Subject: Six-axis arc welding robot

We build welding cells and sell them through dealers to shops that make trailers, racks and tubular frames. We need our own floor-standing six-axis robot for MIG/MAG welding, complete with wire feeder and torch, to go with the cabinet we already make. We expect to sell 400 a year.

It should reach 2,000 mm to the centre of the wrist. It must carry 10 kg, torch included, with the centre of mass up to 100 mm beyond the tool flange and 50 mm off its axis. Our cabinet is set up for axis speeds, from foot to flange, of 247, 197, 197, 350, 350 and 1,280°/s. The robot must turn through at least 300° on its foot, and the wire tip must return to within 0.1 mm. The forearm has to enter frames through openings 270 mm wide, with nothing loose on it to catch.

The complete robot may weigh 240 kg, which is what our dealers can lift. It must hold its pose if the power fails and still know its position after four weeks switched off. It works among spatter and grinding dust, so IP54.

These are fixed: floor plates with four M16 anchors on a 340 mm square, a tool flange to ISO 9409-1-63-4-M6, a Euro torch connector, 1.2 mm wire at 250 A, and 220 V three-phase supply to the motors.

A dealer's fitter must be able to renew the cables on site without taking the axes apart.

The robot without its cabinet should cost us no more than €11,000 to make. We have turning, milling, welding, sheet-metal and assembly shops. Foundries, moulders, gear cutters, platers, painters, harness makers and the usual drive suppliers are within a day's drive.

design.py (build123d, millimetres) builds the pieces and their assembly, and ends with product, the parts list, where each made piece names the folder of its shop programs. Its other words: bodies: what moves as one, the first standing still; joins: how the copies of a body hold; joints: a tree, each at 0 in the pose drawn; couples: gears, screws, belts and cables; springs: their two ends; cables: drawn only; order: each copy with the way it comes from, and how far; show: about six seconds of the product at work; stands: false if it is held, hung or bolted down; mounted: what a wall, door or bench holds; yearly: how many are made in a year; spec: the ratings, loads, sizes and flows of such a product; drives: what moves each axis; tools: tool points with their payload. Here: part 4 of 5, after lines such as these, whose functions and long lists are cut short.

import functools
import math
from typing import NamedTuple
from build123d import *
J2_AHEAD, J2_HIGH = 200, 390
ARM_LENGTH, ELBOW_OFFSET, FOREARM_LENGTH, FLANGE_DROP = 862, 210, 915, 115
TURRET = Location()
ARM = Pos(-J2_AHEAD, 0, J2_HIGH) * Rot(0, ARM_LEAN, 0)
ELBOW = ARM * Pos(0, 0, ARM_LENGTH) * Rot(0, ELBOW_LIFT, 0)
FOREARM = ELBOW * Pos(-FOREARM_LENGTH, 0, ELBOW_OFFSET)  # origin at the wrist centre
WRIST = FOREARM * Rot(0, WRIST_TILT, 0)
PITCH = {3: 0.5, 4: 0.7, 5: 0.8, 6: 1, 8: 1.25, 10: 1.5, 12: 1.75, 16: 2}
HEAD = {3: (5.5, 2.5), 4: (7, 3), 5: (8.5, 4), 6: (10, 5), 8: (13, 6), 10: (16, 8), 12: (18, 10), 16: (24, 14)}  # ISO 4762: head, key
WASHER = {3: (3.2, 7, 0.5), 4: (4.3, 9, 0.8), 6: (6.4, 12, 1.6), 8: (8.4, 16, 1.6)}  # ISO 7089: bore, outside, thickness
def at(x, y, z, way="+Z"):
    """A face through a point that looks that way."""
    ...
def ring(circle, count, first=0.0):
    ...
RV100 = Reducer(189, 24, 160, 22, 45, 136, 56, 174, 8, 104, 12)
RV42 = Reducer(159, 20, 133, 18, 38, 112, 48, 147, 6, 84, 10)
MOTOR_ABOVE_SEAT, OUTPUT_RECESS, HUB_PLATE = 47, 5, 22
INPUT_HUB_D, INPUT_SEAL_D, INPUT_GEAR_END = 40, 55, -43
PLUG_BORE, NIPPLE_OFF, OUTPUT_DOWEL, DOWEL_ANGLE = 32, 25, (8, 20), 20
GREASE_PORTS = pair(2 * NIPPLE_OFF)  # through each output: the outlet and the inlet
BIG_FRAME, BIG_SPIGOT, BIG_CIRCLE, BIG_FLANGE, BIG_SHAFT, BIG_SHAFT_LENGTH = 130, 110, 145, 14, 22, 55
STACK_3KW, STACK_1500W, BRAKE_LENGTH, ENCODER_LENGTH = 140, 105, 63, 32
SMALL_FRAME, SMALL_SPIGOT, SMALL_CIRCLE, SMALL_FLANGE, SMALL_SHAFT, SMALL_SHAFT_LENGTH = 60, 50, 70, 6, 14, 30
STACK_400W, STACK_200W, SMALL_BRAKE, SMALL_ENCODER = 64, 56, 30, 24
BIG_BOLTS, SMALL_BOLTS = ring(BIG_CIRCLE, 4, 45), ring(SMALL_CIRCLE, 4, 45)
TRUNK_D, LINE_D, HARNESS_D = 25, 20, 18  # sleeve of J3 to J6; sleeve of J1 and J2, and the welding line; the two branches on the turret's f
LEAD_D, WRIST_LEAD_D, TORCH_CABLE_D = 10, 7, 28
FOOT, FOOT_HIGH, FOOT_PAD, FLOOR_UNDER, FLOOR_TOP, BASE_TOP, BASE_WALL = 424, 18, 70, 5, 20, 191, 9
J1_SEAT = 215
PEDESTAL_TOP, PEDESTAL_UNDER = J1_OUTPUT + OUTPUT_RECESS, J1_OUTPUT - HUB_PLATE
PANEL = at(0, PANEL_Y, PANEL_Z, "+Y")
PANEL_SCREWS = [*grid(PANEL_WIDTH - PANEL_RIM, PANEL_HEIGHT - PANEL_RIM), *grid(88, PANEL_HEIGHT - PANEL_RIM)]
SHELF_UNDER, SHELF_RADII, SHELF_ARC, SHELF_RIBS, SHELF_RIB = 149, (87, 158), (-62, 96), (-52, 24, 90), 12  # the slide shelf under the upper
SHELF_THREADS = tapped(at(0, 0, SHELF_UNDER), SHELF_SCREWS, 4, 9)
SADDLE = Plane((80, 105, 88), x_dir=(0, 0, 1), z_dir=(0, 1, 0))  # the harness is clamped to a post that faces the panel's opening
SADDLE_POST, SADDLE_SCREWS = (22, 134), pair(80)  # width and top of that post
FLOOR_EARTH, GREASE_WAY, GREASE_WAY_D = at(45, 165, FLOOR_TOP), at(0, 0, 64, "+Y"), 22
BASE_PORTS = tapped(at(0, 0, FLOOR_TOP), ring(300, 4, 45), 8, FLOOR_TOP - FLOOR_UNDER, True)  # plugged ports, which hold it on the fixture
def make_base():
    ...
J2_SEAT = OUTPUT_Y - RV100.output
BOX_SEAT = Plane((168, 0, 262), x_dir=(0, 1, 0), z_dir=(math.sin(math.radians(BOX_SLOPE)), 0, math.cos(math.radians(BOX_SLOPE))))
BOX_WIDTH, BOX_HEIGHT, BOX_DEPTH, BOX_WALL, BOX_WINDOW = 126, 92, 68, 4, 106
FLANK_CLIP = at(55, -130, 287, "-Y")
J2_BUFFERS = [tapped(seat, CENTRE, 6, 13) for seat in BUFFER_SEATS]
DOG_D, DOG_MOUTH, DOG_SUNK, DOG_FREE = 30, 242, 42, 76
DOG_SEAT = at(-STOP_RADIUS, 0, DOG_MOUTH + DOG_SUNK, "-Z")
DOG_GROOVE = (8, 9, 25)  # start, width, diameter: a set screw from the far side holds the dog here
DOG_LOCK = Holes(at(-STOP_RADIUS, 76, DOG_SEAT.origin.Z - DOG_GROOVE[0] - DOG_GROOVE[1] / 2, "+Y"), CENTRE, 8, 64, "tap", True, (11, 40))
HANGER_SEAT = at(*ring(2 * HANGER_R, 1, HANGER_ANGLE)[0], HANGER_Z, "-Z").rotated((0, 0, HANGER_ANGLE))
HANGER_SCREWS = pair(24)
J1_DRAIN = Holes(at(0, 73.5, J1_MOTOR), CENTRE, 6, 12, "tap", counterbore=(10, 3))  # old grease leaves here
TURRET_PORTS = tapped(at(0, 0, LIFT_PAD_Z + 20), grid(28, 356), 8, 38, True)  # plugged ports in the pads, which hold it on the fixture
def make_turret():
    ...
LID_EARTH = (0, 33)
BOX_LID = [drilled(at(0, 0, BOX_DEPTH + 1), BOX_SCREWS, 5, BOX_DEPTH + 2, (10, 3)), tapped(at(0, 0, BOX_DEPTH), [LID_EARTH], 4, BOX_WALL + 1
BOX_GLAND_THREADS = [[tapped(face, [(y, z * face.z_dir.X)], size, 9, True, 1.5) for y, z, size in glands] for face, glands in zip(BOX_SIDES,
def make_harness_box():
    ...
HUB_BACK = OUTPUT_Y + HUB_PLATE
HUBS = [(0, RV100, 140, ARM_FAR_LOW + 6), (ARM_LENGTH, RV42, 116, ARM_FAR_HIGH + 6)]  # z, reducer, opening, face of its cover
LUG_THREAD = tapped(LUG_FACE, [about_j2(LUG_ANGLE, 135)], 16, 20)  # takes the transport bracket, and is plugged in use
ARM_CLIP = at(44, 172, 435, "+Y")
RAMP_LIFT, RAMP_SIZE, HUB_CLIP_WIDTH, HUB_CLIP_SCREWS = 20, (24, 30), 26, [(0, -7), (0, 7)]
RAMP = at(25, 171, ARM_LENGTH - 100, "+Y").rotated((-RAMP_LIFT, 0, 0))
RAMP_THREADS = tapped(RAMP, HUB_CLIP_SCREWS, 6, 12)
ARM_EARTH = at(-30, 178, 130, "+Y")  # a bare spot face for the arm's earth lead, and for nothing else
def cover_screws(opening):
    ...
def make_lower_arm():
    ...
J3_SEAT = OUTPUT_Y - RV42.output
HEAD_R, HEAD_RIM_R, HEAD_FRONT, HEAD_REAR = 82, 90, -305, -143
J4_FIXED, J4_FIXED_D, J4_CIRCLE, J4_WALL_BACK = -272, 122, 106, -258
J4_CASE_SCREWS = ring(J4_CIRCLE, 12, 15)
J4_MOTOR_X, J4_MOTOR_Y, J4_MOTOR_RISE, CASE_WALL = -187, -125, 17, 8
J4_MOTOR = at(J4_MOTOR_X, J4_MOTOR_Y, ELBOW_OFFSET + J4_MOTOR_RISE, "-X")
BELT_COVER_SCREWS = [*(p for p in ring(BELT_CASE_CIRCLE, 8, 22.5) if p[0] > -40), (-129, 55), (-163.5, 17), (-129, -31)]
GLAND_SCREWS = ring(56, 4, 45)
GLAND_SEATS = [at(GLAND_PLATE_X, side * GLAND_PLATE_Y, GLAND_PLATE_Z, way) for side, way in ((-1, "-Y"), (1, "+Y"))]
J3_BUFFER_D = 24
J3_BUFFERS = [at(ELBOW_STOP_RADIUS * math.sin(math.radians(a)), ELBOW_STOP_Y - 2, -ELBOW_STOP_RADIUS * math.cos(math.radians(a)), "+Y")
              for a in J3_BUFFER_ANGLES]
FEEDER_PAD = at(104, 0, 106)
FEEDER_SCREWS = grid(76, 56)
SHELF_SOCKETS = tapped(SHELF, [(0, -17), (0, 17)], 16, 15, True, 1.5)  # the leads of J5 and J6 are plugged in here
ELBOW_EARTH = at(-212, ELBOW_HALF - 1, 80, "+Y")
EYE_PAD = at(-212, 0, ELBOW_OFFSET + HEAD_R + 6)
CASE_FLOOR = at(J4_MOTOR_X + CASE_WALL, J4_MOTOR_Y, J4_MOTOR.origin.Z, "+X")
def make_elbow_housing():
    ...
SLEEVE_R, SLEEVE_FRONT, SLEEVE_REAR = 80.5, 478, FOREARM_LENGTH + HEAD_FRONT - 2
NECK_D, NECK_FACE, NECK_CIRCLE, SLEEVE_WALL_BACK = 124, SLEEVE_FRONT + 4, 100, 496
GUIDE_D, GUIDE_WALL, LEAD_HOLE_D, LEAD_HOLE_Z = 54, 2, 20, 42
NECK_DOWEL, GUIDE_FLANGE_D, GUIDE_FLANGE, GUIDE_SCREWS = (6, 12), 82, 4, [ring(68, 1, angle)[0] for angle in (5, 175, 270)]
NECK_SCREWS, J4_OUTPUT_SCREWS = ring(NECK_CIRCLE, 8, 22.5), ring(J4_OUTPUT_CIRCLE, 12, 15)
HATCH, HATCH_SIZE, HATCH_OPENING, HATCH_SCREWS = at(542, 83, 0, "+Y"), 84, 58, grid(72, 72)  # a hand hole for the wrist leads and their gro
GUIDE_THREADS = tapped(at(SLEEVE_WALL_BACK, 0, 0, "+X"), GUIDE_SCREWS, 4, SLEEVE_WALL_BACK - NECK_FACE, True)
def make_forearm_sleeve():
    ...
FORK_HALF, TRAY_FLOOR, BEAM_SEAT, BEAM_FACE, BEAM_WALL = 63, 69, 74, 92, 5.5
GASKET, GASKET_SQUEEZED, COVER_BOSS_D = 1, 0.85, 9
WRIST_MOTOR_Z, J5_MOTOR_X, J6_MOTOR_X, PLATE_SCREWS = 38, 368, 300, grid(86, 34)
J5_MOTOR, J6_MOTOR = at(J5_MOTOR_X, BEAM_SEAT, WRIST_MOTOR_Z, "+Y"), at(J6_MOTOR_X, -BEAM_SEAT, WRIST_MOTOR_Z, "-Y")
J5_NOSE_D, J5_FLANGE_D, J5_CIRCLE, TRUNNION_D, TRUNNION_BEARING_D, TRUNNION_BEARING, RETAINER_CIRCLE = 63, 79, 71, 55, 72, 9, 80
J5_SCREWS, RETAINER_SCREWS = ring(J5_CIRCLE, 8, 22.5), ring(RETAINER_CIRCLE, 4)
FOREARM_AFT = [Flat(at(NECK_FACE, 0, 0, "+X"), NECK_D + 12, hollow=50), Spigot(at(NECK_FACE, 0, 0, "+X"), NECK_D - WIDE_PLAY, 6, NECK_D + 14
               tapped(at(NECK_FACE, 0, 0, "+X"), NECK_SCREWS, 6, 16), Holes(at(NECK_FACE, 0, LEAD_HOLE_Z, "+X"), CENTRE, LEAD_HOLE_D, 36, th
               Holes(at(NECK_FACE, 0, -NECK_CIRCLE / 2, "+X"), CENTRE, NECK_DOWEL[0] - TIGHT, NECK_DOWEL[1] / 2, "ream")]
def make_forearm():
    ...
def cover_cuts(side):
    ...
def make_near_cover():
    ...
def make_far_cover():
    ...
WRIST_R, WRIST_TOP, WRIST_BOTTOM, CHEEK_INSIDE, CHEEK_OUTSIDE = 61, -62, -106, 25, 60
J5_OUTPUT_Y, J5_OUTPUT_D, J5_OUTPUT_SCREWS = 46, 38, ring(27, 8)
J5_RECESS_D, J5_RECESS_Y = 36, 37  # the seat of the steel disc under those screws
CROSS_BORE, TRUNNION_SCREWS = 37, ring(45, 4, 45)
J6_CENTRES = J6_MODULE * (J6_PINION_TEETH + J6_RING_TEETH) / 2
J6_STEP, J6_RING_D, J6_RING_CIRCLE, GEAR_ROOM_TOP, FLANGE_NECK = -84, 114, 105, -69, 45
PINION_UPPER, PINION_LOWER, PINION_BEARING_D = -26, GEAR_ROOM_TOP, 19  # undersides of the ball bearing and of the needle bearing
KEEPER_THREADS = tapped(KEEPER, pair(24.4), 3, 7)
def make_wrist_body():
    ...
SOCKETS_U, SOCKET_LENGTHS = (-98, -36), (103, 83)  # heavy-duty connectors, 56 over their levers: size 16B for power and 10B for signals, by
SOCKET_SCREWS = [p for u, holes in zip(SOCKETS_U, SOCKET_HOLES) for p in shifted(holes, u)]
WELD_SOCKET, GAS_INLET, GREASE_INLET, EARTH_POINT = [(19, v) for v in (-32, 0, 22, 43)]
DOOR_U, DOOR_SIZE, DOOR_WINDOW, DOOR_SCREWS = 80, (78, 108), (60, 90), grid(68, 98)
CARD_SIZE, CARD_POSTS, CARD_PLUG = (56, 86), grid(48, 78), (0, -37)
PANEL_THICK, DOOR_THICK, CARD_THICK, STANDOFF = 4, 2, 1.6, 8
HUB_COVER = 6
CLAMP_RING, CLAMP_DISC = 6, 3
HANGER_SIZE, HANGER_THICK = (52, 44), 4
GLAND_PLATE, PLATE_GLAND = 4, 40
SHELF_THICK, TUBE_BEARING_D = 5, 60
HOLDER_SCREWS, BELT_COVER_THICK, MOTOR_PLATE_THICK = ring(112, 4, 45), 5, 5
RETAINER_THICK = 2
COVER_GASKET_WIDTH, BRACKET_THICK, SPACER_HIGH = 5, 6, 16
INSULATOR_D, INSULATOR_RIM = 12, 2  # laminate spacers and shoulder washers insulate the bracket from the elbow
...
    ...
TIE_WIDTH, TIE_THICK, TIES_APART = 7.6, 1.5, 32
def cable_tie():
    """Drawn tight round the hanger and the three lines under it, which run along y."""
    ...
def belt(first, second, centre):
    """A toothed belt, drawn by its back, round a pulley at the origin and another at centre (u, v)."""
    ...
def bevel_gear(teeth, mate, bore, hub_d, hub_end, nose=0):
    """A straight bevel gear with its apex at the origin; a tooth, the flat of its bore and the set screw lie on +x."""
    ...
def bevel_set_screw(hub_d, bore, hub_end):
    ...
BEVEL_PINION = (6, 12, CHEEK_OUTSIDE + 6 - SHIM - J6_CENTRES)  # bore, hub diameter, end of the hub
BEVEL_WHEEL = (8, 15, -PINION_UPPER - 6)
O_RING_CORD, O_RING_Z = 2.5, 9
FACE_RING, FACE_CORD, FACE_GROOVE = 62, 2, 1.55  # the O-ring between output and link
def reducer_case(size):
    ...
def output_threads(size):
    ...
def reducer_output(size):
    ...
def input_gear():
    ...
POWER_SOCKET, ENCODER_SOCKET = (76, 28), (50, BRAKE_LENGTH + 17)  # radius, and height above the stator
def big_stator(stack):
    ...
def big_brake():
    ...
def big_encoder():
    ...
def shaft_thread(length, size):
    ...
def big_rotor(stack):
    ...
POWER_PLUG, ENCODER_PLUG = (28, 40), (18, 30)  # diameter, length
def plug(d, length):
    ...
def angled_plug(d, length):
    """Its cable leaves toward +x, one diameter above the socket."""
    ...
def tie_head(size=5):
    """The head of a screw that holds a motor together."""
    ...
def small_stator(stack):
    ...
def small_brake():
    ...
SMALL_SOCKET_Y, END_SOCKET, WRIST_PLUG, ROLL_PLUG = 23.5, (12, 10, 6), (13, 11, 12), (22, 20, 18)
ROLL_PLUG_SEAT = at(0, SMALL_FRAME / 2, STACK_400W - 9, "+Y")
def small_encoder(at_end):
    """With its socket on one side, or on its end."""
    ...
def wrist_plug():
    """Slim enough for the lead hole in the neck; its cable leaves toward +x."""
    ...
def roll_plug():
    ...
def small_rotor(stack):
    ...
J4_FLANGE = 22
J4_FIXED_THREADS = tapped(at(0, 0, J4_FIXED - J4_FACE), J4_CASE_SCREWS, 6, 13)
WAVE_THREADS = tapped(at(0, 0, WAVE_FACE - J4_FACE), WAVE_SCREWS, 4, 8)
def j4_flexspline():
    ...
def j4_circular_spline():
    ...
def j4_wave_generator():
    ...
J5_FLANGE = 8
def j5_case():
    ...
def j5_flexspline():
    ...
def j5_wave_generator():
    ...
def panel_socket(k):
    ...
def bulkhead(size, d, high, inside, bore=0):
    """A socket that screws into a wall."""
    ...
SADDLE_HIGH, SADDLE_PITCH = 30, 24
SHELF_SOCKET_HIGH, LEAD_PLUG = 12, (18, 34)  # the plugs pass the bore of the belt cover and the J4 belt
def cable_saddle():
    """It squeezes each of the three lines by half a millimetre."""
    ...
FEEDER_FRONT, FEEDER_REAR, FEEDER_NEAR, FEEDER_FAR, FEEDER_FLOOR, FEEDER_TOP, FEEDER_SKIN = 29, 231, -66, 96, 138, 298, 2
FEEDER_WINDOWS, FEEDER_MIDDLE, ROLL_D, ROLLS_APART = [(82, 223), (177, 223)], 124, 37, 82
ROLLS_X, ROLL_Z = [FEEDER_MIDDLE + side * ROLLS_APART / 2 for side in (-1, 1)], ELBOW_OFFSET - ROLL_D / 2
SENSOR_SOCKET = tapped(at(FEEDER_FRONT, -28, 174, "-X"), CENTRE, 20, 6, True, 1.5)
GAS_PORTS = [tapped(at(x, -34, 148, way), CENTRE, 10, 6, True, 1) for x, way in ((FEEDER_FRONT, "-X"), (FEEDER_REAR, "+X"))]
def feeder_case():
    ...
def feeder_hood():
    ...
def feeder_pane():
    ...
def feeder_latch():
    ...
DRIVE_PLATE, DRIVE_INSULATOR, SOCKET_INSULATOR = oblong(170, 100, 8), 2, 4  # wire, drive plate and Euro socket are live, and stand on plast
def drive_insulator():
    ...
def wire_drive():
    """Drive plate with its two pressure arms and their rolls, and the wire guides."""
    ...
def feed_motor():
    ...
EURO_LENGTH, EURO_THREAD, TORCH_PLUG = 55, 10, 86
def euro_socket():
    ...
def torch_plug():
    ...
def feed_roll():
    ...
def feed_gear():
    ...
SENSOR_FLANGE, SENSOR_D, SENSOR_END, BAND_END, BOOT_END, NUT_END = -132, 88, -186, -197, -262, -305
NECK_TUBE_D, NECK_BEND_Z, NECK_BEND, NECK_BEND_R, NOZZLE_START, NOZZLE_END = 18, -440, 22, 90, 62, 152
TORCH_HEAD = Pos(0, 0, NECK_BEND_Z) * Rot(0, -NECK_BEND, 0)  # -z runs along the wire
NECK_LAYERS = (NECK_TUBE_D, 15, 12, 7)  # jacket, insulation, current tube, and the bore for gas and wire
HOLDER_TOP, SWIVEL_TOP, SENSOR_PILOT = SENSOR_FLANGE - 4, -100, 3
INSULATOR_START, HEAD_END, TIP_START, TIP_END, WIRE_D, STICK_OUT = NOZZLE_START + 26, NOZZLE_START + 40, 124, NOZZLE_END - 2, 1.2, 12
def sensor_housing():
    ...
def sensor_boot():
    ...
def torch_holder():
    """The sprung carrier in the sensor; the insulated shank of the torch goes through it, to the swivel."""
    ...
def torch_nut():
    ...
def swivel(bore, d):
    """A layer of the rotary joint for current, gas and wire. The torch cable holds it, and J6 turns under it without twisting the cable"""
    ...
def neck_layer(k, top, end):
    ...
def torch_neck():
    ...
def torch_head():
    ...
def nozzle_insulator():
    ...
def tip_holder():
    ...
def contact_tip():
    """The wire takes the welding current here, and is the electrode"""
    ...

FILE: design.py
def gas_nozzle():
    return lathed((20, -HEAD_END), (24, -HEAD_END), (23, 24 - NOZZLE_END), (18, -NOZZLE_END), (15, -NOZZLE_END), (19, 24 - NOZZLE_END))


# ---------------------------------------------------------------- Places
def on(link, plane, turn=0):
    return link * plane.location * Rot(0, 0, turn)


def up(place, z, flip=False):
    return place * Pos(0, 0, z) * Rot(180 * flip, 0, 0)


def seats(link, holes, lift=0.0):
    return [link * seat for seat in holes.seats(lift)]


def around(place, points, z=0.0, flip=False):
    return [up(place * Pos(u, v), z, flip) for u, v in points]


BASE = Location()
# The three large joints; the frames of case, output and input gear have z = 0 on the reducer's seat.
CASES = [on(TURRET, at(0, 0, J1_SEAT)), on(TURRET, at(-J2_AHEAD, J2_SEAT, J2_HIGH, "-Y")), on(ELBOW, at(0, J3_SEAT, 0, "-Y"))]
OUTPUTS = [on(BASE, at(0, 0, J1_SEAT)), on(ARM, at(0, J2_SEAT, 0, "-Y")), on(ARM, at(0, J3_SEAT, ARM_LENGTH, "-Y"))]
HUB_BACKS = [on(BASE, at(0, 0, PEDESTAL_UNDER, "-Z")), on(ARM, at(0, HUB_BACK, 0, "+Y")), on(ARM, at(0, HUB_BACK, ARM_LENGTH, "+Y"))]
INPUTS = [case * Rot(0, 0, turn) for case, turn in zip(CASES, (-90, 0, 180))]  # the motors' plugs look toward their +x
MOTORS = [up(place, MOTOR_ABOVE_SEAT) for place in INPUTS]
BRAKES = [up(motor, stack) for motor, stack in zip(MOTORS, (STACK_3KW, STACK_3KW, STACK_1500W))]
ENCODERS = [up(brake, BRAKE_LENGTH) for brake in BRAKES]
POWER_PLUGS = [on(brake, at(POWER_SOCKET[0], 0, POWER_SOCKET[1], "+X"), turn) for brake, turn in zip(BRAKES, (-90, 0, 180))]
ENCODER_PLUGS = [on(brake, at(ENCODER_SOCKET[0], 0, ENCODER_SOCKET[1], "+X"), turn) for brake, turn in zip(BRAKES, (-120, 0, 0))]
TIE_HEADS = [around(brake, ring(107, 4, 45), BRAKE_LENGTH - 11) for brake in BRAKES]
CAP_SCREWS = [around(brake, ring(83, 4, 30), BRAKE_LENGTH) for brake in BRAKES]
OUTPUT_DOWELS = [around(hub, size.dowel_hole, -HUB_PLATE - OUTPUT_DOWEL[1] / 2)[0] * Rot(0, 0, DOWEL_ANGLE) for hub, size in zip(HUB_BACKS, (RV100, RV100, RV42))]

PANEL_FACE = on(BASE, PANEL.offset(GASKET_SQUEEZED + PANEL_THICK))
DOOR = PANEL_FACE * Pos(DOOR_U, 0, GASKET_SQUEEZED)
EARTH_NUT = up(PANEL_FACE * Pos(*EARTH_POINT), -PANEL_THICK, True)
CARD = up(DOOR, DOOR_THICK - STANDOFF, True)
BOX = on(TURRET, BOX_SEAT.offset(GASKET_SQUEEZED))
BOX_GLAND_SEATS = [seat for wall in BOX_GLAND_THREADS for holes in wall for seat in seats(BOX, holes)]
BOX_EARTH = up(BOX * Pos(*LID_EARTH), BOX_DEPTH - BOX_WALL - 1, True)
DOG = on(TURRET, DOG_SEAT)
HANGER = on(TURRET, HANGER_SEAT)
HUB_COVERS = [on(ARM, at(0, y, z, "+Y")) for z, _, _, y in HUBS]
TWIN_CLIP, HUB_CLIPS = on(TURRET, FLANK_CLIP, 70), [up(HUB_COVERS[0], HUB_COVER), on(ARM, RAMP)]
EARTHS = [on(BASE, FLOOR_EARTH), on(ARM, ARM_EARTH), on(ELBOW, ELBOW_EARTH)]
EARTH_SCREWS = [up(place, EARTH_WASHER[2]) for place in EARTHS]
GLAND_PLATES = [on(ELBOW, seat) for seat in GLAND_SEATS]
LEAD_GLAND = up(GLAND_PLATES[0], GLAND_PLATE) * Rot(0, 0, 120)
LEAD_SOCKETS = seats(ELBOW, SHELF_SOCKETS)
LEAD_PLUGS = [up(place, SHELF_SOCKET_HIGH) for place in LEAD_SOCKETS]
HATCH_SEAT = on(FOREARM, HATCH.offset(GASKET_SQUEEZED))
BRACKET_SEATS = around(on(ELBOW, BRACKET), FEEDER_SCREWS, BRACKET_THICK)

J4_REDUCER = on(FOREARM, at(SLEEVE_REAR, 0, 0, "+X"))
GUIDE = on(FOREARM, at(NECK_FACE + BUSH_RIM, 0, 0, "+X"))
GUIDE_FOOT = on(FOREARM, GUIDE_THREADS.plane)
NECK_WASHERS, J4_CASE_WASHERS = around(GUIDE_FOOT, NECK_SCREWS), around(on(ELBOW, at(J4_WALL_BACK, 0, ELBOW_OFFSET, "+X")), J4_CASE_SCREWS)
J4_SHAFT = on(ELBOW, at(WAVE_FACE, 0, ELBOW_OFFSET, "+X"))
J4_REAR = on(ELBOW, at(HEAD_REAR, 0, ELBOW_OFFSET, "+X"))
J4_RINGS = up(J4_REAR, J4_BEARING_X - HEAD_REAR)
J5_REDUCER, J5_OUTPUT = on(FOREARM, at(0, BEAM_SEAT, 0, "+Y")), on(WRIST, at(0, BEAM_SEAT, 0, "+Y"))
NEAR_SEAT = on(FOREARM, at(0, -BEAM_SEAT, 0, "-Y"))
MOTOR_PLATES = [on(FOREARM, J5_MOTOR), on(FOREARM, J6_MOTOR, 180)]
PLATE_WASHERS = [place for plate in MOTOR_PLATES for place in around(plate, PLATE_SCREWS, MOTOR_PLATE_THICK)]
SMALL_MOTORS = [on(ELBOW, J4_MOTOR), *(up(plate, 0, True) for plate in MOTOR_PLATES)]
SMALL_BRAKES = [up(motor, stack) for motor, stack in zip(SMALL_MOTORS, (STACK_400W, STACK_200W, STACK_200W))]
WRIST_PLUGS = [up(brake, SMALL_BRAKE + SMALL_ENCODER + END_SOCKET[2]) * Rot(0, 0, turn) for brake, turn in zip(SMALL_BRAKES[1:], (0, 90))]
J4_PLUG = on(SMALL_MOTORS[0], ROLL_PLUG_SEAT)
MOTOR_PULLEYS = [up(motor, -MOTOR_COLLAR - size.hub, True) for motor, size in zip(SMALL_MOTORS, (J4_MOTOR_PULLEY, WRIST_MOTOR_PULLEY, WRIST_MOTOR_PULLEY))]
J5_DISC = on(WRIST, at(0, J5_RECESS_Y, 0, "-Y"))
SCISSOR_SPRINGS = [on(WRIST, seat) * Rot(0, 90, 0) * Pos(0, 0, -SPRING_FITTED / 2) for seat in SPRING_SEATS]
CHEEK = on(WRIST, at(0, -CHEEK_OUTSIDE, 0, "-Y"))
J6_INPUT = CHEEK * Rot(0, 0, 180 / BEVEL_TEETH[0])  # half a tooth on
J6_PINION = WRIST * Pos(0, -J6_CENTRES, 0) * Rot(0, 0, -90)  # its set screw looks through the cross bore
BEVEL_GEARS = [up(J6_INPUT, J6_CENTRES - CHEEK_OUTSIDE), up(J6_PINION, 0, True)]
BEVEL_THREADS = [bevel_set_screw(hub_d, bore, end) for bore, hub_d, end in (BEVEL_PINION, BEVEL_WHEEL)]
WRIST_PULLEYS = [up(J5_REDUCER, PULLEY_TEETH_AT), up(J6_INPUT, BEAM_SEAT + PULLEY_TEETH_AT - CHEEK_OUTSIDE)]
PULLEY_ENDS = [up(MOTOR_PULLEYS[0], J4_FACE_WIDTH), *(up(place, PULLEY_FACE) for place in MOTOR_PULLEYS[1:] + WRIST_PULLEYS)]
BELT_SHIFT = (PULLEY_FACE - BELT_WIDTH) / 2
COVERS = [FOREARM * Pos(0, side * (BEAM_FACE + GASKET_SQUEEZED), 0) for side in (-1, 1)]
FEEDER_FACE = on(ELBOW, at(FEEDER_FRONT, 0, ELBOW_OFFSET, "-X"))
FEED_WHEELS = [on(ELBOW, at(x, 0, ROLL_Z, "-Y")) for x in (FEEDER_MIDDLE, *ROLLS_X)]
GAS_FITTINGS = [on(ELBOW, port.plane) for port in GAS_PORTS]
TORCH = WRIST * TORCH_HEAD


class Screws(NamedTuple):
    body: str
    size: int
    length: int
    seats: list
    standard: str = "ISO4762"


# Cap screws are of class 12.9. They get its full torque between iron and steel, on the clamp rings, and on the J3 case, where they go 2.5 diameters into the casting
# (M5 10.5 kN, M6 15 kN, M10 42 kN, M12 61 kN). At a friction of 0.15 the outputs of J2, J3 and J5 then hold 4280, 2380 and 170 N m and the J3 case 2640;
# with a quarter of the preload lost, each still holds more than its brake (2660, 1730, 102).
# Where others bear on or screw into aluminium they get the torque of class 8.8 (M5 6.4 kN, M6 9 kN, M8 16 kN), and on the feeder's insulators 6 N m.
# Plugs and grease fittings go in with thread sealant. The belt cover, the J4 motor's flange and the harness plates are bedded in flange sealant.
SCREWS = {
    "J1 output screw": Screws("base", 12, 40, around(HUB_BACKS[0], RV100.output_holes)),
    "Saddle screw": Screws("base", 4, 40, around(on(BASE, SADDLE), SADDLE_SCREWS, SADDLE_HIGH)),
    "Shelf screw": Screws("base", 4, 12, seats(BASE, SHELF_THREADS, SHELF_THICK), "ISO7380"),
    "Floor plug": Screws("base", 8, 8, seats(BASE, BASE_PORTS, -0.5), "ISO4026"),
    "Panel screw": Screws("base", 5, 12, around(PANEL_FACE, PANEL_SCREWS)),
    "Socket screw": Screws("base", 4, 8, around(PANEL_FACE, SOCKET_SCREWS, 4)),
    "Door screw": Screws("base", 4, 8, around(DOOR, DOOR_SCREWS, DOOR_THICK), "ISO7380"),
    "Card screw": Screws("base", 3, 6, around(CARD, CARD_POSTS, CARD_THICK), "ISO7380"),
    "Earth stud": Screws("base", 5, 12, around(PANEL_FACE, [EARTH_POINT])),
    "Earth screw": Screws("base", 5, 10, EARTH_SCREWS[:1]),
    "J1 case screw": Screws("turret", 8, 40, around(CASES[0], RV100.case_holes, -RV100.flange, True)),
    "J2 case screw": Screws("turret", 8, 40, around(CASES[1], RV100.case_holes, -RV100.flange, True)),
    "J1 motor screw": Screws("turret", 8, 25, around(MOTORS[0], BIG_BOLTS, BIG_FLANGE)),
    "J2 motor screw": Screws("turret", 8, 25, around(MOTORS[1], BIG_BOLTS, BIG_FLANGE)),
    "Dog screw with thread lock": Screws("turret", 8, 20, [on(TURRET, DOG_LOCK.plane.offset(DOG_GROOVE[2] / 2 + 20 - DOG_LOCK.plane.origin.Y))], "ISO4026"),

    "Hanger screw with thread lock": Screws("turret", 5, 12, around(HANGER, HANGER_SCREWS, HANGER_THICK), "ISO7380"),
    "J1 drain plug": Screws("turret", 6, 6, seats(TURRET, J1_DRAIN, -0.5), "ISO4026"),
    "Port plug": Screws("turret", 8, 8, seats(TURRET, TURRET_PORTS, -0.5), "ISO4026"),
    "Box screw": Screws("turret", 5, 75, seats(BOX, BOX_LID[0])),
    "Box earth screw": Screws("turret", 4, 5, [BOX_EARTH]),
    "Flank clip screw": Screws("turret", 6, 12, [up(TWIN_CLIP, CLIP_BAND)]),
    "J1 gear screw with thread lock": Screws("J1 rotor", 8, 50, [up(INPUTS[0], INPUT_GEAR_END, True)]),
    "J2 gear screw with thread lock": Screws("J2 rotor", 8, 50, [up(INPUTS[1], INPUT_GEAR_END, True)]),
    "J3 gear screw with thread lock": Screws("J3 rotor", 8, 50, [up(INPUTS[2], INPUT_GEAR_END, True)]),
    "J2 output screw": Screws("lower arm", 12, 45, around(HUB_BACKS[1], RV100.output_holes, CLAMP_RING)),
    "J3 output screw": Screws("lower arm", 10, 45, around(HUB_BACKS[2], RV42.output_holes, CLAMP_RING)),
    "Drain plug": Screws("lower arm", 6, 6, [hub * Pos(*GREASE_PORTS[0], -0.5) for hub in HUB_BACKS[1:]], "ISO4026"),
    "Lug plug": Screws("lower arm", 16, 16, seats(ARM, LUG_THREAD, -0.5), "ISO4026"),
    "Hub cover screw": Screws("lower arm", 5, 16, [p for cover, hub in zip(HUB_COVERS, HUBS) for p in around(cover, cover_screws(hub[2]), HUB_COVER)]),
    "Cover clip screw with thread lock": Screws("lower arm", 6, 10, around(HUB_CLIPS[0], HUB_CLIP_SCREWS, CLIP_BAND)),
    "Ramp clip screw with thread lock": Screws("lower arm", 6, 12, seats(ARM, RAMP_THREADS, CLIP_BAND)),
    "Arm earth screw": Screws("lower arm", 5, 10, EARTH_SCREWS[1:2]),
    "Arm clip screw": Screws("lower arm", 6, 12, [on(ARM, ARM_CLIP.offset(CLIP_BAND))]),
    "J3 case screw": Screws("elbow", 6, 35, around(CASES[2], RV42.case_holes, -RV42.flange, True)),
    "J3 motor screw": Screws("elbow", 8, 30, around(MOTORS[2], BIG_BOLTS, BIG_FLANGE)),
    "J3 stop screw": Screws("elbow", 10, 16, [on(ELBOW, seat) for seat in J3_BUFFERS]),
    "Eye plug": Screws("elbow", 10, 10, [on(ELBOW, EYE_PAD.offset(-0.5))], "ISO4026"),
    "Gland plate screw": Screws("elbow", 4, 10, [p for plate in GLAND_PLATES for p in around(plate, GLAND_SCREWS, GLAND_PLATE)]),
    "Elbow earth screw": Screws("elbow", 5, 10, EARTH_SCREWS[2:]),
    "J4 case screw": Screws("elbow", 6, 25, [up(place, WASHER[6][2]) for place in J4_CASE_WASHERS]),
    "J4 motor screw": Screws("elbow", 5, 20, around(SMALL_MOTORS[0], SMALL_BOLTS, SMALL_FLANGE)),
    "Holder screw": Screws("elbow", 4, 10, around(J4_REAR, HOLDER_SCREWS, BELT_COVER_THICK)),
    "Belt cover screw": Screws("elbow", 4, 12, around(J4_REAR, BELT_COVER_SCREWS, BELT_COVER_THICK)),
    "Bracket screw with thread lock": Screws("elbow", 8, 40, [up(place, INSULATOR_RIM + WASHER[8][2]) for place in BRACKET_SEATS], "ISO7380"),
    "Feeder front screw": Screws("elbow", 6, 10, around(on(ELBOW, BRACKET), FEEDER_FRONT_FEET, BRACKET_THICK + 4)),
    "Feeder rear screw": Screws("elbow", 6, 12, around(on(ELBOW, BRACKET), FEEDER_REAR_FEET, 0, True)),
    "J4 pulley screw with thread lock": Screws("J4 rotor", 5, 12, [up(PULLEY_ENDS[0], WASHER_THICK)], "ISO7380"),
    "Wave generator screw with thread lock": Screws("J4 input", 4, 12, around(J4_SHAFT, WAVE_SCREWS, HOLLOW_HOLES.depth)),
    "Neck screw": Screws("forearm", 6, 30, [up(place, WASHER[6][2]) for place in NECK_WASHERS]),
    "Guide screw": Screws("forearm", 4, 16, around(GUIDE_FOOT, GUIDE_SCREWS, GUIDE_FLANGE)),
    "Hatch screw": Screws("forearm", 4, 10, around(HATCH_SEAT, HATCH_SCREWS, DOOR_THICK), "ISO7380"),
    "J4 output screw": Screws("forearm", 5, 35, around(J4_REDUCER, J4_OUTPUT_SCREWS, J4_FLANGE)),
    "J5 case screw": Screws("forearm", 4, 16, around(J5_REDUCER, J5_SCREWS, J5_FLANGE)),
    "Retainer screw": Screws("forearm", 3, 10, around(NEAR_SEAT, RETAINER_SCREWS, RETAINER_THICK)),
    "J5 motor screw": Screws("forearm", 5, 12, around(SMALL_MOTORS[1], SMALL_BOLTS, SMALL_FLANGE)),
    "J6 motor screw": Screws("forearm", 5, 12, around(SMALL_MOTORS[2], SMALL_BOLTS, SMALL_FLANGE)),
    "Motor plate screw": Screws("forearm", 4, 12, [up(place, WASHER[4][2]) for place in PLATE_WASHERS]),
    "Side cover screw": Screws("forearm", 4, 25, [p for cover, side in zip(COVERS, (-1, 1)) for p in seats(cover, cover_cuts(side)[1])]),
    "J5 pulley screw with thread lock": Screws("J5 rotor", 5, 12, [up(PULLEY_ENDS[1], WASHER_THICK)], "ISO7380"),
    "J6 pulley screw with thread lock": Screws("J6 rotor", 5, 12, [up(PULLEY_ENDS[2], WASHER_THICK)], "ISO7380"),
    "J5 input screw with thread lock": Screws("J5 input", 5, 12, [up(PULLEY_ENDS[3], WASHER_THICK)], "ISO7380"),
    "J6 input screw with thread lock": Screws("J6 input", 4, 10, [up(PULLEY_ENDS[4], WASHER_THICK)], "ISO7380"),
    "Bevel pinion screw with thread lock": Screws("J6 input", 3, 4, seats(BEVEL_GEARS[0], BEVEL_THREADS[0]), "ISO4026"),
    "Bevel wheel screw with thread lock": Screws("J6 pinion", 3, 4, seats(BEVEL_GEARS[1], BEVEL_THREADS[1], -0.5), "ISO4026"),
    "J5 output screw": Screws("wrist", 5, 20, around(J5_DISC, J5_OUTPUT_SCREWS, CLAMP_DISC)),
    "Trunnion screw": Screws("wrist", 4, 30, seats(CHEEK, TRUNNION_HOLES)),
    "Keeper screw": Screws("wrist", 3, 6, seats(WRIST, KEEPER_THREADS, WASHER[3][2]), "ISO7380"),
    "Bearing ring screw": Screws("wrist", 4, 30, seats(WRIST, BEARING_RING_HOLES)),
    "Ring gear screw with thread lock": Screws("flange", 3, 16, seats(WRIST, RING_GEAR_HOLES)),
    "Adapter screw": Screws("flange", 6, 16, seats(WRIST, ADAPTER_HOLES[0], WASHER[6][2]), "ISO7380"),
    "Sensor screw": Screws("flange", 5, 16, around(on(WRIST, at(0, 0, SENSOR_FLANGE, "-Z")), SENSOR_SCREWS)),
}


def screws(name):
    row = SCREWS[name]
    return [seat * screw(row.standard, row.size, row.length) for seat in row.seats]


def case_ring(size):
    return o_ring(size.case_d - 1.6 * O_RING_CORD, O_RING_CORD)


if __name__ == "__main__":
    assembly = Compound(children=[
        BASE * make_base(),  # Base-1
        up(BASE, BASE_TOP) * rim_seal(),  # Rim seal-1
        on(BASE, SADDLE) * cable_saddle(),  # Cable clamp-1
        up(BASE, SHELF_UNDER) * make_slide_shelf(),  # Slide shelf-1
        on(BASE, GREASE_WAY.offset(83)) * grease_grommet(),  # Grease grommet-1
        on(BASE, PANEL) * make_panel_gasket(),  # Panel gasket-1
        up(PANEL_FACE, -PANEL_THICK) * make_connector_panel(),  # Connector panel-1
        PANEL_FACE * Pos(SOCKETS_U[0], 0) * panel_socket(0),  # Power socket-1
        PANEL_FACE * Pos(SOCKETS_U[1], 0) * panel_socket(1),  # Signal socket-1
        *[place * sleeve(*EARTH_WASHER[:2], 0, EARTH_WASHER[2]) for place in EARTHS],  # Earth washer
        PANEL_FACE * Pos(*WELD_SOCKET) * bulkhead(20, 30, 24, 14),  # Weld socket-1
        PANEL_FACE * Pos(*GAS_INLET) * bulkhead(12, 18, 20, 14, 5),  # Gas inlet-1
        PANEL_FACE * Pos(*GREASE_INLET) * bulkhead(8, 11, 12, 14, 2),  # Grease inlet-1
        HUB_BACKS[0] * Pos(*GREASE_PORTS[1]) * grease_fitting(),  # Grease fitting-1
        EARTH_NUT * nut(5, 8, 4.7),  # Earth nut-1
        up(DOOR, -GASKET_SQUEEZED) * make_door_gasket(),  # Door gasket-1
        DOOR * make_battery_door(),  # Battery door-1
        *[place * sleeve(3, 4.2, 0, STANDOFF) for place in around(DOOR, CARD_POSTS, DOOR_THICK, True)],  # Standoff
        CARD * make_battery_card(),  # Battery card-1

        TURRET * make_turret(),  # Turret-1
        DOG * make_stop_dog(),  # Stop dog-1
        up(DOG, DOG_LENGTH - DOG_TIP) * buffer(DOG_TIP_D, DOG_D, DOG_TIP - 1),  # J1 buffer-1
        *[on(TURRET, holes.plane) * stud_buffer() for holes in J2_BUFFERS],  # J2 buffer
        HANGER * make_cable_hanger(),  # Cable hanger-1
        *[HANGER * Pos(0, side * TIES_APART / 2) * cable_tie() for side in (-1, 1)],  # Cable tie
        up(BOX, -GASKET_SQUEEZED) * make_box_gasket(),  # Box gasket-1
        BOX * make_harness_box(),  # Harness box-1
        *[place * gland(25, HARNESS_D + 0.5) for place in BOX_GLAND_SEATS[:2]],  # Harness gland
        BOX_GLAND_SEATS[2] * gland(32, TRUNK_D + 0.5),  # Trunk gland-1
        BOX_GLAND_SEATS[3] * gland(32, LINE_D + 0.5),  # Weld line gland-1
        TWIN_CLIP * cable_clip(((-1, HARNESS_D), (1, HARNESS_D))),  # Twin clip-1
        *[place * reducer_case(RV100) for place in CASES[:2]],  # Main reducer case
        *[place * reducer_output(RV100) for place in OUTPUTS[:2]],  # Main reducer output
        *[place * input_gear() for place in INPUTS[:2]],  # Main input gear
        *[up(place, O_RING_Z) * case_ring(RV100) for place in CASES[:2]],  # Main O-ring
        *[up(place, FACE_GROOVE - FACE_CORD / 2 - size.output) * o_ring(FACE_RING, FACE_CORD) for place, size in zip(OUTPUTS, (RV100, RV100, RV42))],  # Output O-ring
        *[place * diamond_pin(*OUTPUT_DOWEL) for place in OUTPUT_DOWELS],  # Output dowel
        *[up(place, 35, True) * lip_seal(INPUT_HUB_D, INPUT_SEAL_D, 8) for place in CASES],  # Input seal
        *[place * sealing_cap(PLUG_BORE, 7) for place in HUB_BACKS],  # Sealing cap
        *[place * Pos(*GREASE_PORTS[1]) * grease_nipple() for place in HUB_BACKS[1:]],  # Grease nipple
        *[place * big_stator(STACK_3KW) for place in MOTORS[:2]],  # Main stator
        *[place * big_rotor(STACK_3KW) for place in MOTORS[:2]],  # Main rotor
        *[place * big_brake() for place in BRAKES[:2]],  # Main brake
        *[place * big_encoder() for place in ENCODERS[:2]],  # Main encoder
        *[place * tie_head() for place in TIE_HEADS[0] + TIE_HEADS[1]],  # Main motor tie
        *[place * tie_head(4) for place in CAP_SCREWS[0] + CAP_SCREWS[1]],  # Main cap screw
        POWER_PLUGS[0] * angled_plug(*POWER_PLUG),  # J1 power plug-1
        ENCODER_PLUGS[0] * angled_plug(*ENCODER_PLUG),  # J1 encoder plug-1
        POWER_PLUGS[1] * plug(*POWER_PLUG),  # J2 power plug-1
        ENCODER_PLUGS[1] * plug(*ENCODER_PLUG),  # J2 encoder plug-1

        ARM * make_lower_arm(),  # Lower arm-1
        HUB_BACKS[1] * make_j2_clamp_ring(),  # J2 clamp ring-1
        HUB_BACKS[2] * make_j3_clamp_ring(),  # J3 clamp ring-1
        HUB_COVERS[0] * make_shoulder_cover(),  # Shoulder cover-1
        HUB_COVERS[1] * make_elbow_cover(),  # Elbow cover-1
        *[place * cable_clip(((-1, TRUNK_D), (1, LINE_D)), HUB_CLIP_WIDTH, tuple(HUB_CLIP_SCREWS)) for place in HUB_CLIPS],  # Hub clip
        on(ARM, ARM_CLIP) * cable_clip(((1, LINE_D),)),  # Single clip-1

        ELBOW * make_elbow_housing(),  # Elbow housing-1
        *[on(ELBOW, seat) * buffer(HEAD[10][0], J3_BUFFER_D, 10) for seat in J3_BUFFERS],  # J3 buffer
        CASES[2] * reducer_case(RV42),  # Elbow reducer case-1
        OUTPUTS[2] * reducer_output(RV42),  # Elbow reducer output-1
        INPUTS[2] * input_gear(),  # Elbow input gear-1
        up(CASES[2], O_RING_Z) * case_ring(RV42),  # Elbow O-ring-1
        MOTORS[2] * big_stator(STACK_1500W),  # Elbow stator-1
        MOTORS[2] * big_rotor(STACK_1500W),  # Elbow rotor-1
        BRAKES[2] * big_brake(),  # Elbow brake-1
        ENCODERS[2] * big_encoder(),  # Elbow encoder-1
        *[place * tie_head() for place in TIE_HEADS[2]],  # Elbow motor tie
        *[place * tie_head(4) for place in CAP_SCREWS[2]],  # Elbow cap screw
        POWER_PLUGS[2] * angled_plug(*POWER_PLUG),  # J3 power plug-1
        ENCODER_PLUGS[2] * plug(*ENCODER_PLUG),  # J3 encoder plug-1
        *[place * make_harness_plate() for place in GLAND_PLATES],  # Harness plate
        up(GLAND_PLATES[1], GLAND_PLATE) * bulkhead(PLATE_GLAND, 44, 24, 24),  # Branch connector-1
        LEAD_GLAND * split_gland(PLATE_GLAND, LEAD_D),  # Lead gland-1
        *[place * bulkhead(SHELF_SOCKETS.d, 22, SHELF_SOCKET_HIGH, 18) for place in LEAD_SOCKETS],  # Lead socket
        *[place * plug(*LEAD_PLUG) for place in LEAD_PLUGS],  # Lead plug

        SMALL_MOTORS[0] * small_stator(STACK_400W),  # Roll stator-1
        SMALL_MOTORS[0] * small_rotor(STACK_400W),  # Roll rotor-1
        SMALL_BRAKES[0] * small_brake(),  # Roll brake-1
        up(SMALL_BRAKES[0], SMALL_BRAKE) * small_encoder(False),  # Roll encoder-1
        J4_PLUG * roll_plug(),  # Roll plug-1
        on(ELBOW, CASE_FLOOR) * make_nut_plate(),  # Nut plate-1
        MOTOR_PULLEYS[0] * make_j4_motor_pulley(),  # J4 motor pulley-1
        PULLEY_ENDS[0] * make_large_pulley_washer(),  # Large pulley washer-1
        up(J4_RINGS, -J4_PULLEY.nose - (J4_FACE_WIDTH + BELT_WIDTH) / 2) * belt(J4_PULLEY, J4_MOTOR_PULLEY, (J4_MOTOR_Y, J4_MOTOR_RISE)),  # J4 belt-1
        up(J4_SHAFT, J4_PULLEY_SEAT + J4_PULLEY.hub) * make_j4_pulley(),  # J4 pulley-1
        on(J4_SHAFT, HOLLOW_KEYWAY.plane) * parallel_key(*HOLLOW_KEY),  # J4 key-1
        J4_SHAFT * make_hollow_shaft(),  # Hollow shaft-1
        J4_RINGS * inner_ring(*J4_BEARING),  # Shaft bearing inner-1
        J4_RINGS * outer_ring(*J4_BEARING),  # Shaft bearing outer-1
        J4_REAR * make_bearing_holder(),  # Bearing holder-1
        J4_REAR * make_belt_cover(),  # Belt cover-1
        J4_REAR * tube_bearing(),  # Tube bearing-1
        *[place * washer(6) for place in J4_CASE_WASHERS],  # J4 case washer
        J4_REDUCER * j4_circular_spline(),  # J4 circular spline-1
        J4_REDUCER * j4_flexspline(),  # J4 flexspline-1
        J4_REDUCER * j4_wave_generator(),  # J4 wave generator-1

        FOREARM * make_forearm_sleeve(),  # Forearm sleeve-1
        GUIDE * make_guide_tube(),  # Guide tube-1
        GUIDE_FOOT * make_guide_flange(),  # Guide flange-1
        GUIDE * window_trim(),  # Window trim-1
        *[place * washer(6) for place in NECK_WASHERS],  # Neck washer
        on(FOREARM, FOREARM_AFT[-1].plane.offset(-NECK_DOWEL[1] / 2)) * dowel(*NECK_DOWEL),  # Neck dowel-1
        *[place * guide_bush() for place in (up(GUIDE, 0, True), up(GUIDE, GUIDE_LENGTH))],  # Guide bush
        on(FOREARM, at(SLEEVE_WALL_BACK, 0, LEAD_HOLE_Z, "+X")) * lead_grommet(),  # Lead grommet-1
        on(FOREARM, HATCH) * make_hatch_gasket(),  # Hatch gasket-1
        HATCH_SEAT * make_hatch_cover(),  # Hatch cover-1
        FOREARM * make_forearm(),  # Forearm-1
        *[on(FOREARM, at(0, y, 0, "-Y")) * make_cover_gasket() for y in (-BEAM_FACE, BEAM_FACE + GASKET)],  # Cover gasket
        COVERS[0] * make_near_cover(),  # Near cover-1
        COVERS[1] * make_far_cover(),  # Far cover-1
        *[place * make_motor_plate() for place in MOTOR_PLATES],  # Motor plate
        *[place * washer(4) for place in PLATE_WASHERS],  # Plate washer
        *[place * small_stator(STACK_200W) for place in SMALL_MOTORS[1:]],  # Wrist stator
        *[place * small_rotor(STACK_200W) for place in SMALL_MOTORS[1:]],  # Wrist rotor
        *[place * small_brake() for place in SMALL_BRAKES[1:]],  # Wrist brake
        *[up(place, SMALL_BRAKE) * small_encoder(True) for place in SMALL_BRAKES[1:]],  # Wrist encoder
        *[place * wrist_plug() for place in WRIST_PLUGS],  # Wrist plug
        *[place * make_wrist_motor_pulley() for place in MOTOR_PULLEYS[1:]],  # Wrist motor pulley
        *[place * make_small_pulley_washer() for place in PULLEY_ENDS[1:]],  # Small pulley washer
        up(J5_REDUCER, PULLEY_TEETH_AT + BELT_SHIFT) * belt(J5_PULLEY, WRIST_MOTOR_PULLEY, (J5_MOTOR_X, -WRIST_MOTOR_Z)),  # J5 belt-1
        up(NEAR_SEAT, PULLEY_TEETH_AT + BELT_SHIFT) * belt(J6_PULLEY, WRIST_MOTOR_PULLEY, (J6_MOTOR_X, WRIST_MOTOR_Z)),  # J6 belt-1
        WRIST_PULLEYS[0] * make_j5_pulley(),  # J5 pulley-1
        WRIST_PULLEYS[1] * make_j6_pulley(),  # J6 pulley-1
        J5_REDUCER * j5_case(),  # J5 circular spline-1

        J5_OUTPUT * j5_flexspline(),  # J5 flexspline-1
        J5_REDUCER * j5_wave_generator(),  # J5 wave generator-1
        up(CHEEK, TRUNNION_SHOULDER) * inner_ring(TRUNNION_D, TRUNNION_BEARING_D, TRUNNION_BEARING),  # Trunnion bearing inner-1
        up(CHEEK, TRUNNION_SHOULDER) * outer_ring(TRUNNION_D, TRUNNION_BEARING_D, TRUNNION_BEARING),  # Trunnion bearing outer-1
        NEAR_SEAT * make_bearing_retainer(),  # Bearing retainer-1

        WRIST * make_wrist_body(),  # Wrist body-1
        J5_DISC * make_j5_clamp_disc(),  # J5 clamp disc-1
        on(WRIST, at(0, -CHEEK_INSIDE - 1, 0, "+Y")) * sealing_cap(CROSS_BORE, 5),  # Wrist cap-1
        CHEEK * make_trunnion(),  # Trunnion-1
        J6_INPUT * make_input_shaft(),  # Input shaft-1
        on(J6_INPUT, INPUT_KEYWAY.plane) * parallel_key(*INPUT_KEY),  # J6 key-1
        *[up(CHEEK, z) * inner_ring(*INPUT_BEARING) for z in INPUT_BEARINGS_Z],  # Input bearing inner
        *[up(CHEEK, z) * outer_ring(*INPUT_BEARING) for z in INPUT_BEARINGS_Z],  # Input bearing outer
        up(J6_INPUT, INPUT_BEARINGS_Z[0] + INPUT_BEARING[2]) * make_input_spacer(),  # Input spacer-1
        BEVEL_GEARS[0] * bevel_gear(*BEVEL_TEETH, *BEVEL_PINION),  # Bevel pinion-1
        up(BEVEL_GEARS[0], BEVEL_PINION[2]) * sleeve(6, 12, 0, SHIM),  # Mesh shim-1
        BEVEL_GEARS[1] * bevel_gear(*BEVEL_TEETH[::-1], *BEVEL_WHEEL, 11),  # Bevel wheel-1
        J6_PINION * make_pinion_shaft(),  # Pinion shaft-1
        up(J6_PINION, PINION_LOWER + NEEDLE_BEARING[2]) * make_pinion_spacer(),  # Pinion spacer-1
        up(J6_PINION, PINION_UPPER) * inner_ring(*PINION_BEARING),  # Pinion bearing inner-1
        up(J6_PINION, PINION_UPPER) * outer_ring(*PINION_BEARING),  # Pinion bearing outer-1
        up(J6_PINION, PINION_LOWER) * needle_bearing(*NEEDLE_BEARING),  # Needle bearing-1
        *[place * washer(3) for place in seats(WRIST, KEEPER_THREADS)],  # Keeper washer
        WRIST * Rot(0, 0, RING_TWIST) * make_ring_gear(),  # Ring gear-1
        WRIST * Rot(0, 0, -RING_TWIST) * make_backlash_gear(),  # Backlash gear-1
        *[place * make_scissor_spring() for place in SCISSOR_SPRINGS],  # Scissor spring
        WRIST * spiral_ring(*NECK_GROOVE),  # Retaining ring-1
        up(WRIST, J6_BEARING_Z) * inner_ring(*J6_BEARING),  # Flange bearing inner-1
        up(WRIST, J6_BEARING_Z) * outer_ring(*J6_BEARING),  # Flange bearing outer-1
        WRIST * make_bearing_ring(),  # Bearing ring-1
        up(WRIST, J6_O_RING_Z) * o_ring(J6_O_RING, J6_CORD),  # Wrist O-ring-1
        up(WRIST, J6_SEAL_Z - 8) * lip_seal(FLANGE_D, 95, 8),  # Flange seal-1
        up(WRIST, GEAR_ROOM_TOP + 4, True) * lip_seal(FLANGE_NECK, 52, 4),  # Neck seal-1
        WRIST * make_tool_flange(),  # Tool flange-1
        WRIST * Pos(*FLANGE_PIN.points[0], DOWEL_FOOT) * dowel(*FLANGE_DOWEL),  # Flange dowel-1
        WRIST * make_adapter_ring(),  # Adapter ring-1
        *[place * washer(6) for place in seats(WRIST, ADAPTER_HOLES[0])],  # Adapter washer

        WRIST * sensor_housing(),  # Sensor housing-1
        WRIST * sleeve(SENSOR_D - 8, SENSOR_D, BAND_END, SENSOR_END),  # Sensor band-1
        WRIST * sensor_boot(),  # Sensor boot-1
        WRIST * torch_holder(),  # Torch holder-1
        WRIST * torch_nut(),  # Torch nut-1
        WRIST * swivel(NECK_LAYERS[3], NECK_LAYERS[2]),  # Swivel pin-1
        WRIST * swivel(NECK_LAYERS[2], TORCH_CABLE_D),  # Swivel sleeve-1
        WRIST * torch_neck(),  # Torch neck-1
        WRIST * neck_layer(1, HOLDER_TOP, HEAD_END),  # Neck insulation-1
        WRIST * neck_layer(2, HOLDER_TOP, HEAD_END),  # Current tube-1
        TORCH * torch_head(),  # Torch head-1
        TORCH * nozzle_insulator(),  # Nozzle insulator-1
        TORCH * tip_holder(),  # Tip holder-1
        TORCH * contact_tip(),  # Contact tip-1
        TORCH * gas_nozzle(),  # Gas nozzle-1

        *[place * make_feeder_spacer() for place in around(on(ELBOW, FEEDER_PAD), FEEDER_SCREWS)],  # Feeder spacer
        on(ELBOW, BRACKET) * make_feeder_bracket(),  # Feeder bracket-1
        *[place * shoulder_washer() for place in BRACKET_SEATS],  # Bracket insulator
        *[up(place, INSULATOR_RIM) * washer(8) for place in BRACKET_SEATS],  # Bracket washer
        ELBOW * feeder_case(),  # Feeder case-1
        ELBOW * feeder_hood(),  # Feeder hood-1
        *[on(ELBOW, at(x, FEEDER_NEAR + FEEDER_SKIN, z, "+Y")) * feeder_pane() for x, z in FEEDER_WINDOWS],  # Feeder pane
        on(ELBOW, at(130, FEEDER_NEAR, 178, "-Y")) * feeder_latch(),  # Feeder latch-1
        ELBOW * wire_drive(),  # Wire drive-1
        ELBOW * drive_insulator(),  # Drive insulator-1
        FEEDER_FACE * sleeve(3, 52, 0, SOCKET_INSULATOR),  # Socket insulator-1
        ELBOW * feed_motor(),  # Feed motor-1
        FEED_WHEELS[0] * feed_gear(),  # Feed gear-1
        *[place * feed_roll() for place in FEED_WHEELS[1:]],  # Feed roll
        FEEDER_FACE * euro_socket(),  # Euro socket-1
        up(FEEDER_FACE, EURO_LENGTH) * torch_plug(),  # Torch plug-1
        on(ELBOW, SENSOR_SOCKET.plane) * bulkhead(20, 34, 54, 10),  # Sensor plug-1
        *[place * bulkhead(10, 15, 24, 10, 4) for place in GAS_FITTINGS],  # Gas coupling

        *screws("J1 output screw"),  # J1 output screw
        *screws("Saddle screw"),  # Saddle screw
        *screws("Shelf screw"),  # Shelf screw
        *screws("Floor plug"),  # Floor plug
        *screws("Panel screw"),  # Panel screw
        *screws("Socket screw"),  # Socket screw
        *screws("Door screw"),  # Door screw
        *screws("Card screw"),  # Card screw
        *screws("Earth stud"),  # Earth stud
        *screws("Earth screw"),  # Earth screw
        *screws("J1 case screw"),  # J1 case screw
        *screws("J2 case screw"),  # J2 case screw
        *screws("J1 motor screw"),  # J1 motor screw
        *screws("J2 motor screw"),  # J2 motor screw
        *screws("Dog screw with thread lock"),  # Dog screw with thread lock
        *screws("Hanger screw with thread lock"),  # Hanger screw with thread lock
        *screws("J1 drain plug"),  # J1 drain plug
        *screws("Port plug"),  # Port plug
        *screws("Box screw"),  # Box screw
        *screws("Box earth screw"),  # Box earth screw
        *screws("Flank clip screw"),  # Flank clip screw
        *screws("J1 gear screw with thread lock"),  # J1 gear screw with thread lock
        *screws("J2 gear screw with thread lock"),  # J2 gear screw with thread lock
        *screws("J3 gear screw with thread lock"),  # J3 gear screw with thread lock
        *screws("J2 output screw"),  # J2 output screw
        *screws("J3 output screw"),  # J3 output screw
        *screws("Drain plug"),  # Drain plug
        *screws("Lug plug"),  # Lug plug
        *screws("Hub cover screw"),  # Hub cover screw
        *screws("Cover clip screw with thread lock"),  # Cover clip screw with thread lock
        *screws("Ramp clip screw with thread lock"),  # Ramp clip screw with thread lock
        *screws("Arm earth screw"),  # Arm earth screw
        *screws("Arm clip screw"),  # Arm clip screw
        *screws("J3 case screw"),  # J3 case screw
        *screws("J3 motor screw"),  # J3 motor screw
        *screws("J3 stop screw"),  # J3 stop screw
        *screws("Eye plug"),  # Eye plug
        *screws("Gland plate screw"),  # Gland plate screw
        *screws("Elbow earth screw"),  # Elbow earth screw
        *screws("J4 case screw"),  # J4 case screw
        *screws("J4 motor screw"),  # J4 motor screw
        *screws("Holder screw"),  # Holder screw
        *screws("Belt cover screw"),  # Belt cover screw
        *screws("Bracket screw with thread lock"),  # Bracket screw with thread lock
        *screws("Feeder front screw"),  # Feeder front screw
        *screws("Feeder rear screw"),  # Feeder rear screw
        *screws("J4 pulley screw with thread lock"),  # J4 pulley screw with thread lock
        *screws("Wave generator screw with thread lock"),  # Wave generator screw with thread lock
        *screws("Neck screw"),  # Neck screw
        *screws("Guide screw"),  # Guide screw
        *screws("Hatch screw"),  # Hatch screw
        *screws("J4 output screw"),  # J4 output screw
        *screws("J5 case screw"),  # J5 case screw
        *screws("Retainer screw"),  # Retainer screw
        *screws("J5 motor screw"),  # J5 motor screw
        *screws("J6 motor screw"),  # J6 motor screw
        *screws("Motor plate screw"),  # Motor plate screw
        *screws("Side cover screw"),  # Side cover screw
        *screws("J5 pulley screw with thread lock"),  # J5 pulley screw with thread lock
        *screws("J6 pulley screw with thread lock"),  # J6 pulley screw with thread lock
        *screws("J5 input screw with thread lock"),  # J5 input screw with thread lock
        *screws("J6 input screw with thread lock"),  # J6 input screw with thread lock
        *screws("Bevel pinion screw with thread lock"),  # Bevel pinion screw with thread lock
        *screws("Bevel wheel screw with thread lock"),  # Bevel wheel screw with thread lock
        *screws("J5 output screw"),  # J5 output screw
        *screws("Trunnion screw"),  # Trunnion screw
        *screws("Keeper screw"),  # Keeper screw
        *screws("Bearing ring screw"),  # Bearing ring screw
        *screws("Ring gear screw with thread lock"),  # Ring gear screw with thread lock
        *screws("Adapter screw"),  # Adapter screw
        *screws("Sensor screw"),  # Sensor screw
    ])


# ---------------------------------------------------------------- Pieces
WHITE, BLACK, STEEL, ALUMINIUM, RUBBER, PLASTIC = "#e8ebef paint", "#23272b paint", "steel", "aluminium", "black rubber", "black plastic"
CAST_ALUMINIUM = "aluminium A356"
BAR, SHEET, GEAR_STEEL = "aluminium 6061-T6", "mild steel S235", "case-hardening steel 16MnCr5"
MADE = {  # material, finish
    "Base": ("ductile iron", BLACK), "Turret": ("ductile iron", BLACK), "Harness box": (CAST_ALUMINIUM, BLACK),
    **dict.fromkeys(("Lower arm", "Elbow housing", "Forearm sleeve", "Forearm", "Near cover", "Far cover", "Wrist body"), (CAST_ALUMINIUM, WHITE)),
    **dict.fromkeys(("Connector panel", "Battery door", "Harness plate", "Feeder bracket"), (SHEET, BLACK)),
    **dict.fromkeys(("Shoulder cover", "Elbow cover", "Belt cover"), (BAR, WHITE)), "Hatch cover": (SHEET, WHITE),
    **dict.fromkeys(("Nut plate", "Motor plate", "Bearing retainer", "Large pulley washer", "Small pulley washer", "Cable hanger"), (SHEET, "zinc steel")),
    **dict.fromkeys(("Panel gasket", "Door gasket", "Box gasket", "Cover gasket", "Hatch gasket"), ("rubber NBR", RUBBER)),
    **dict.fromkeys(("J4 motor pulley", "J4 pulley", "Wrist motor pulley", "J5 pulley", "J6 pulley", "Hollow shaft", "Bearing holder"), (BAR, ALUMINIUM)),
    **dict.fromkeys(("Trunnion", "Input spacer", "Pinion spacer", "Bearing ring", "Tool flange"), ("steel C45", "blackened steel")),
    **dict.fromkeys(("Input shaft", "J2 clamp ring", "J3 clamp ring", "J5 clamp disc"), ("alloy steel 42CrMo4", "blackened steel")),  # sold quenched and tempered
    "Stop dog": ("structural steel S355", "blackened steel"), "Scissor spring": ("spring steel", STEEL),
    **dict.fromkeys(("Pinion shaft", "Ring gear", "Backlash gear"), (GEAR_STEEL, STEEL)),
    **dict.fromkeys(("Guide tube", "Guide flange"), ("stainless steel 304", "stainless steel")), "Adapter ring": (BAR, "black anodised aluminium"),
    "Feeder spacer": ("phenolic laminate", PLASTIC), "Slide shelf": ("acetal (POM)", PLASTIC), "Battery card": ("FR4", "green plastic"),
}


def bought(name, finish, material, grams, threads=()):
    return {"bought": name, "finish": finish, "material": material, "grams": grams, **({"threads": list(threads)} if threads else {})}


def unit(name, parts):
    """The parts of one bought unit, each with its finish, material, grams and threads."""
    return {part: bought(name, *row) for part, row in parts.items()}


def stud(size, length, pitch=0, top=0, male=True):
    return [{"male": male, "d": size, "pitch": pitch or PITCH[size], "from": [0, 0, top], "to": [0, 0, top - length]}]


def servo(name, rating, grams, case, shaft):
    """Stator, rotor, brake and encoder; grams of each."""
    parts = {"stator": (case, STEEL), "rotor": (STEEL, STEEL), "brake": (BLACK, STEEL), "encoder": (PLASTIC, "plastic")}
    return unit(rating, {f"{name} {part}": (*row, mass, shaft.threads() * (part == "rotor")) for (part, row), mass in zip(parts.items(), grams)})


def cycloidal(name, rating, size, grams):
    return unit(rating, {f"{name} reducer case": (STEEL, STEEL, grams[0]), f"{name} reducer output": (STEEL, STEEL, grams[1], output_threads(size).threads()),
                         f"{name} input gear": (STEEL, STEEL, grams[2])})


def bearing(name, rating, grams=None):
    if grams:
        return unit(rating, {f"{name} bearing {part}": (STEEL, STEEL, mass) for part, mass in zip(("inner", "outer"), grams)})
    return {f"{name} bearing {part}": {"bought": rating} for part in ("inner", "outer")}


SERVO = "AC servo motor {} frame 220 V {} 3000 rpm, top speed {} rpm, with thermal protector, 24 V brake of {} Nm, absolute encoder and plugs"
MAIN_MOTOR, ELBOW_MOTOR = SERVO.format(130, "3 kW 9.55 Nm", 4500, 22), SERVO.format(130, "1.5 kW 4.8 Nm", 4500, 13.7)
ROLL_MOTOR, WRIST_MOTOR = SERVO.format(60, "400 W 1.27 Nm", 5000, 1.27), SERVO.format(60, "200 W 0.64 Nm", 5000, 1.27)
BIG_THREAD, SMALL_THREAD = shaft_thread(BIG_SHAFT_LENGTH, 8), shaft_thread(SMALL_SHAFT_LENGTH, 5)
BOUGHT = {
    **servo("Main", MAIN_MOTOR, (6200, 2900, 1900, 300), BLACK, BIG_THREAD), **servo("Elbow", ELBOW_MOTOR, (4100, 2000, 1900, 300), BLACK, BIG_THREAD),
    **servo("Roll", ROLL_MOTOR, (850, 350, 420, 80), ALUMINIUM, SMALL_THREAD),
    **servo("Wrist", WRIST_MOTOR, (560, 260, 400, 80), ALUMINIUM, SMALL_THREAD),
    **unit(ROLL_MOTOR, {"Roll plug": (PLASTIC, "PA6", 12)}), **unit(WRIST_MOTOR, {"Wrist plug": (PLASTIC, "PA6", 4)}),
    **unit(MAIN_MOTOR, {"Main motor tie": ("zinc steel", STEEL, 2), "Main cap screw": ("zinc steel", STEEL, 1),
                        **{f"{j} power plug": (BLACK, ALUMINIUM, 70) for j in ("J1", "J2")},
                        **{f"{j} encoder plug": (ALUMINIUM, ALUMINIUM, 25) for j in ("J1", "J2")}}),
    **unit(ELBOW_MOTOR, {"Elbow motor tie": ("zinc steel", STEEL, 2), "Elbow cap screw": ("zinc steel", STEEL, 1),
                         "J3 power plug": (BLACK, ALUMINIUM, 70), "J3 encoder plug": (ALUMINIUM, ALUMINIUM, 25)}),
    **cycloidal("Main", "cycloidal reducer size 100N, 1000 Nm, with main bearing; ratio 81 on J1, 121 on J2", RV100, (4500, 9000, 400)),
    **cycloidal("Elbow", "cycloidal reducer size 42N, 412 Nm, ratio 126, with main bearing", RV42, (2000, 3900, 400)),
    **unit("hollow strain wave reducer size 32, ratio 50, with cross-roller bearing", {
        "J4 circular spline": (STEEL, STEEL, 950, J4_FIXED_THREADS.threads()), "J4 flexspline": (STEEL, STEEL, 850),
        "J4 wave generator": (STEEL, STEEL, 400, WAVE_THREADS.threads())}),
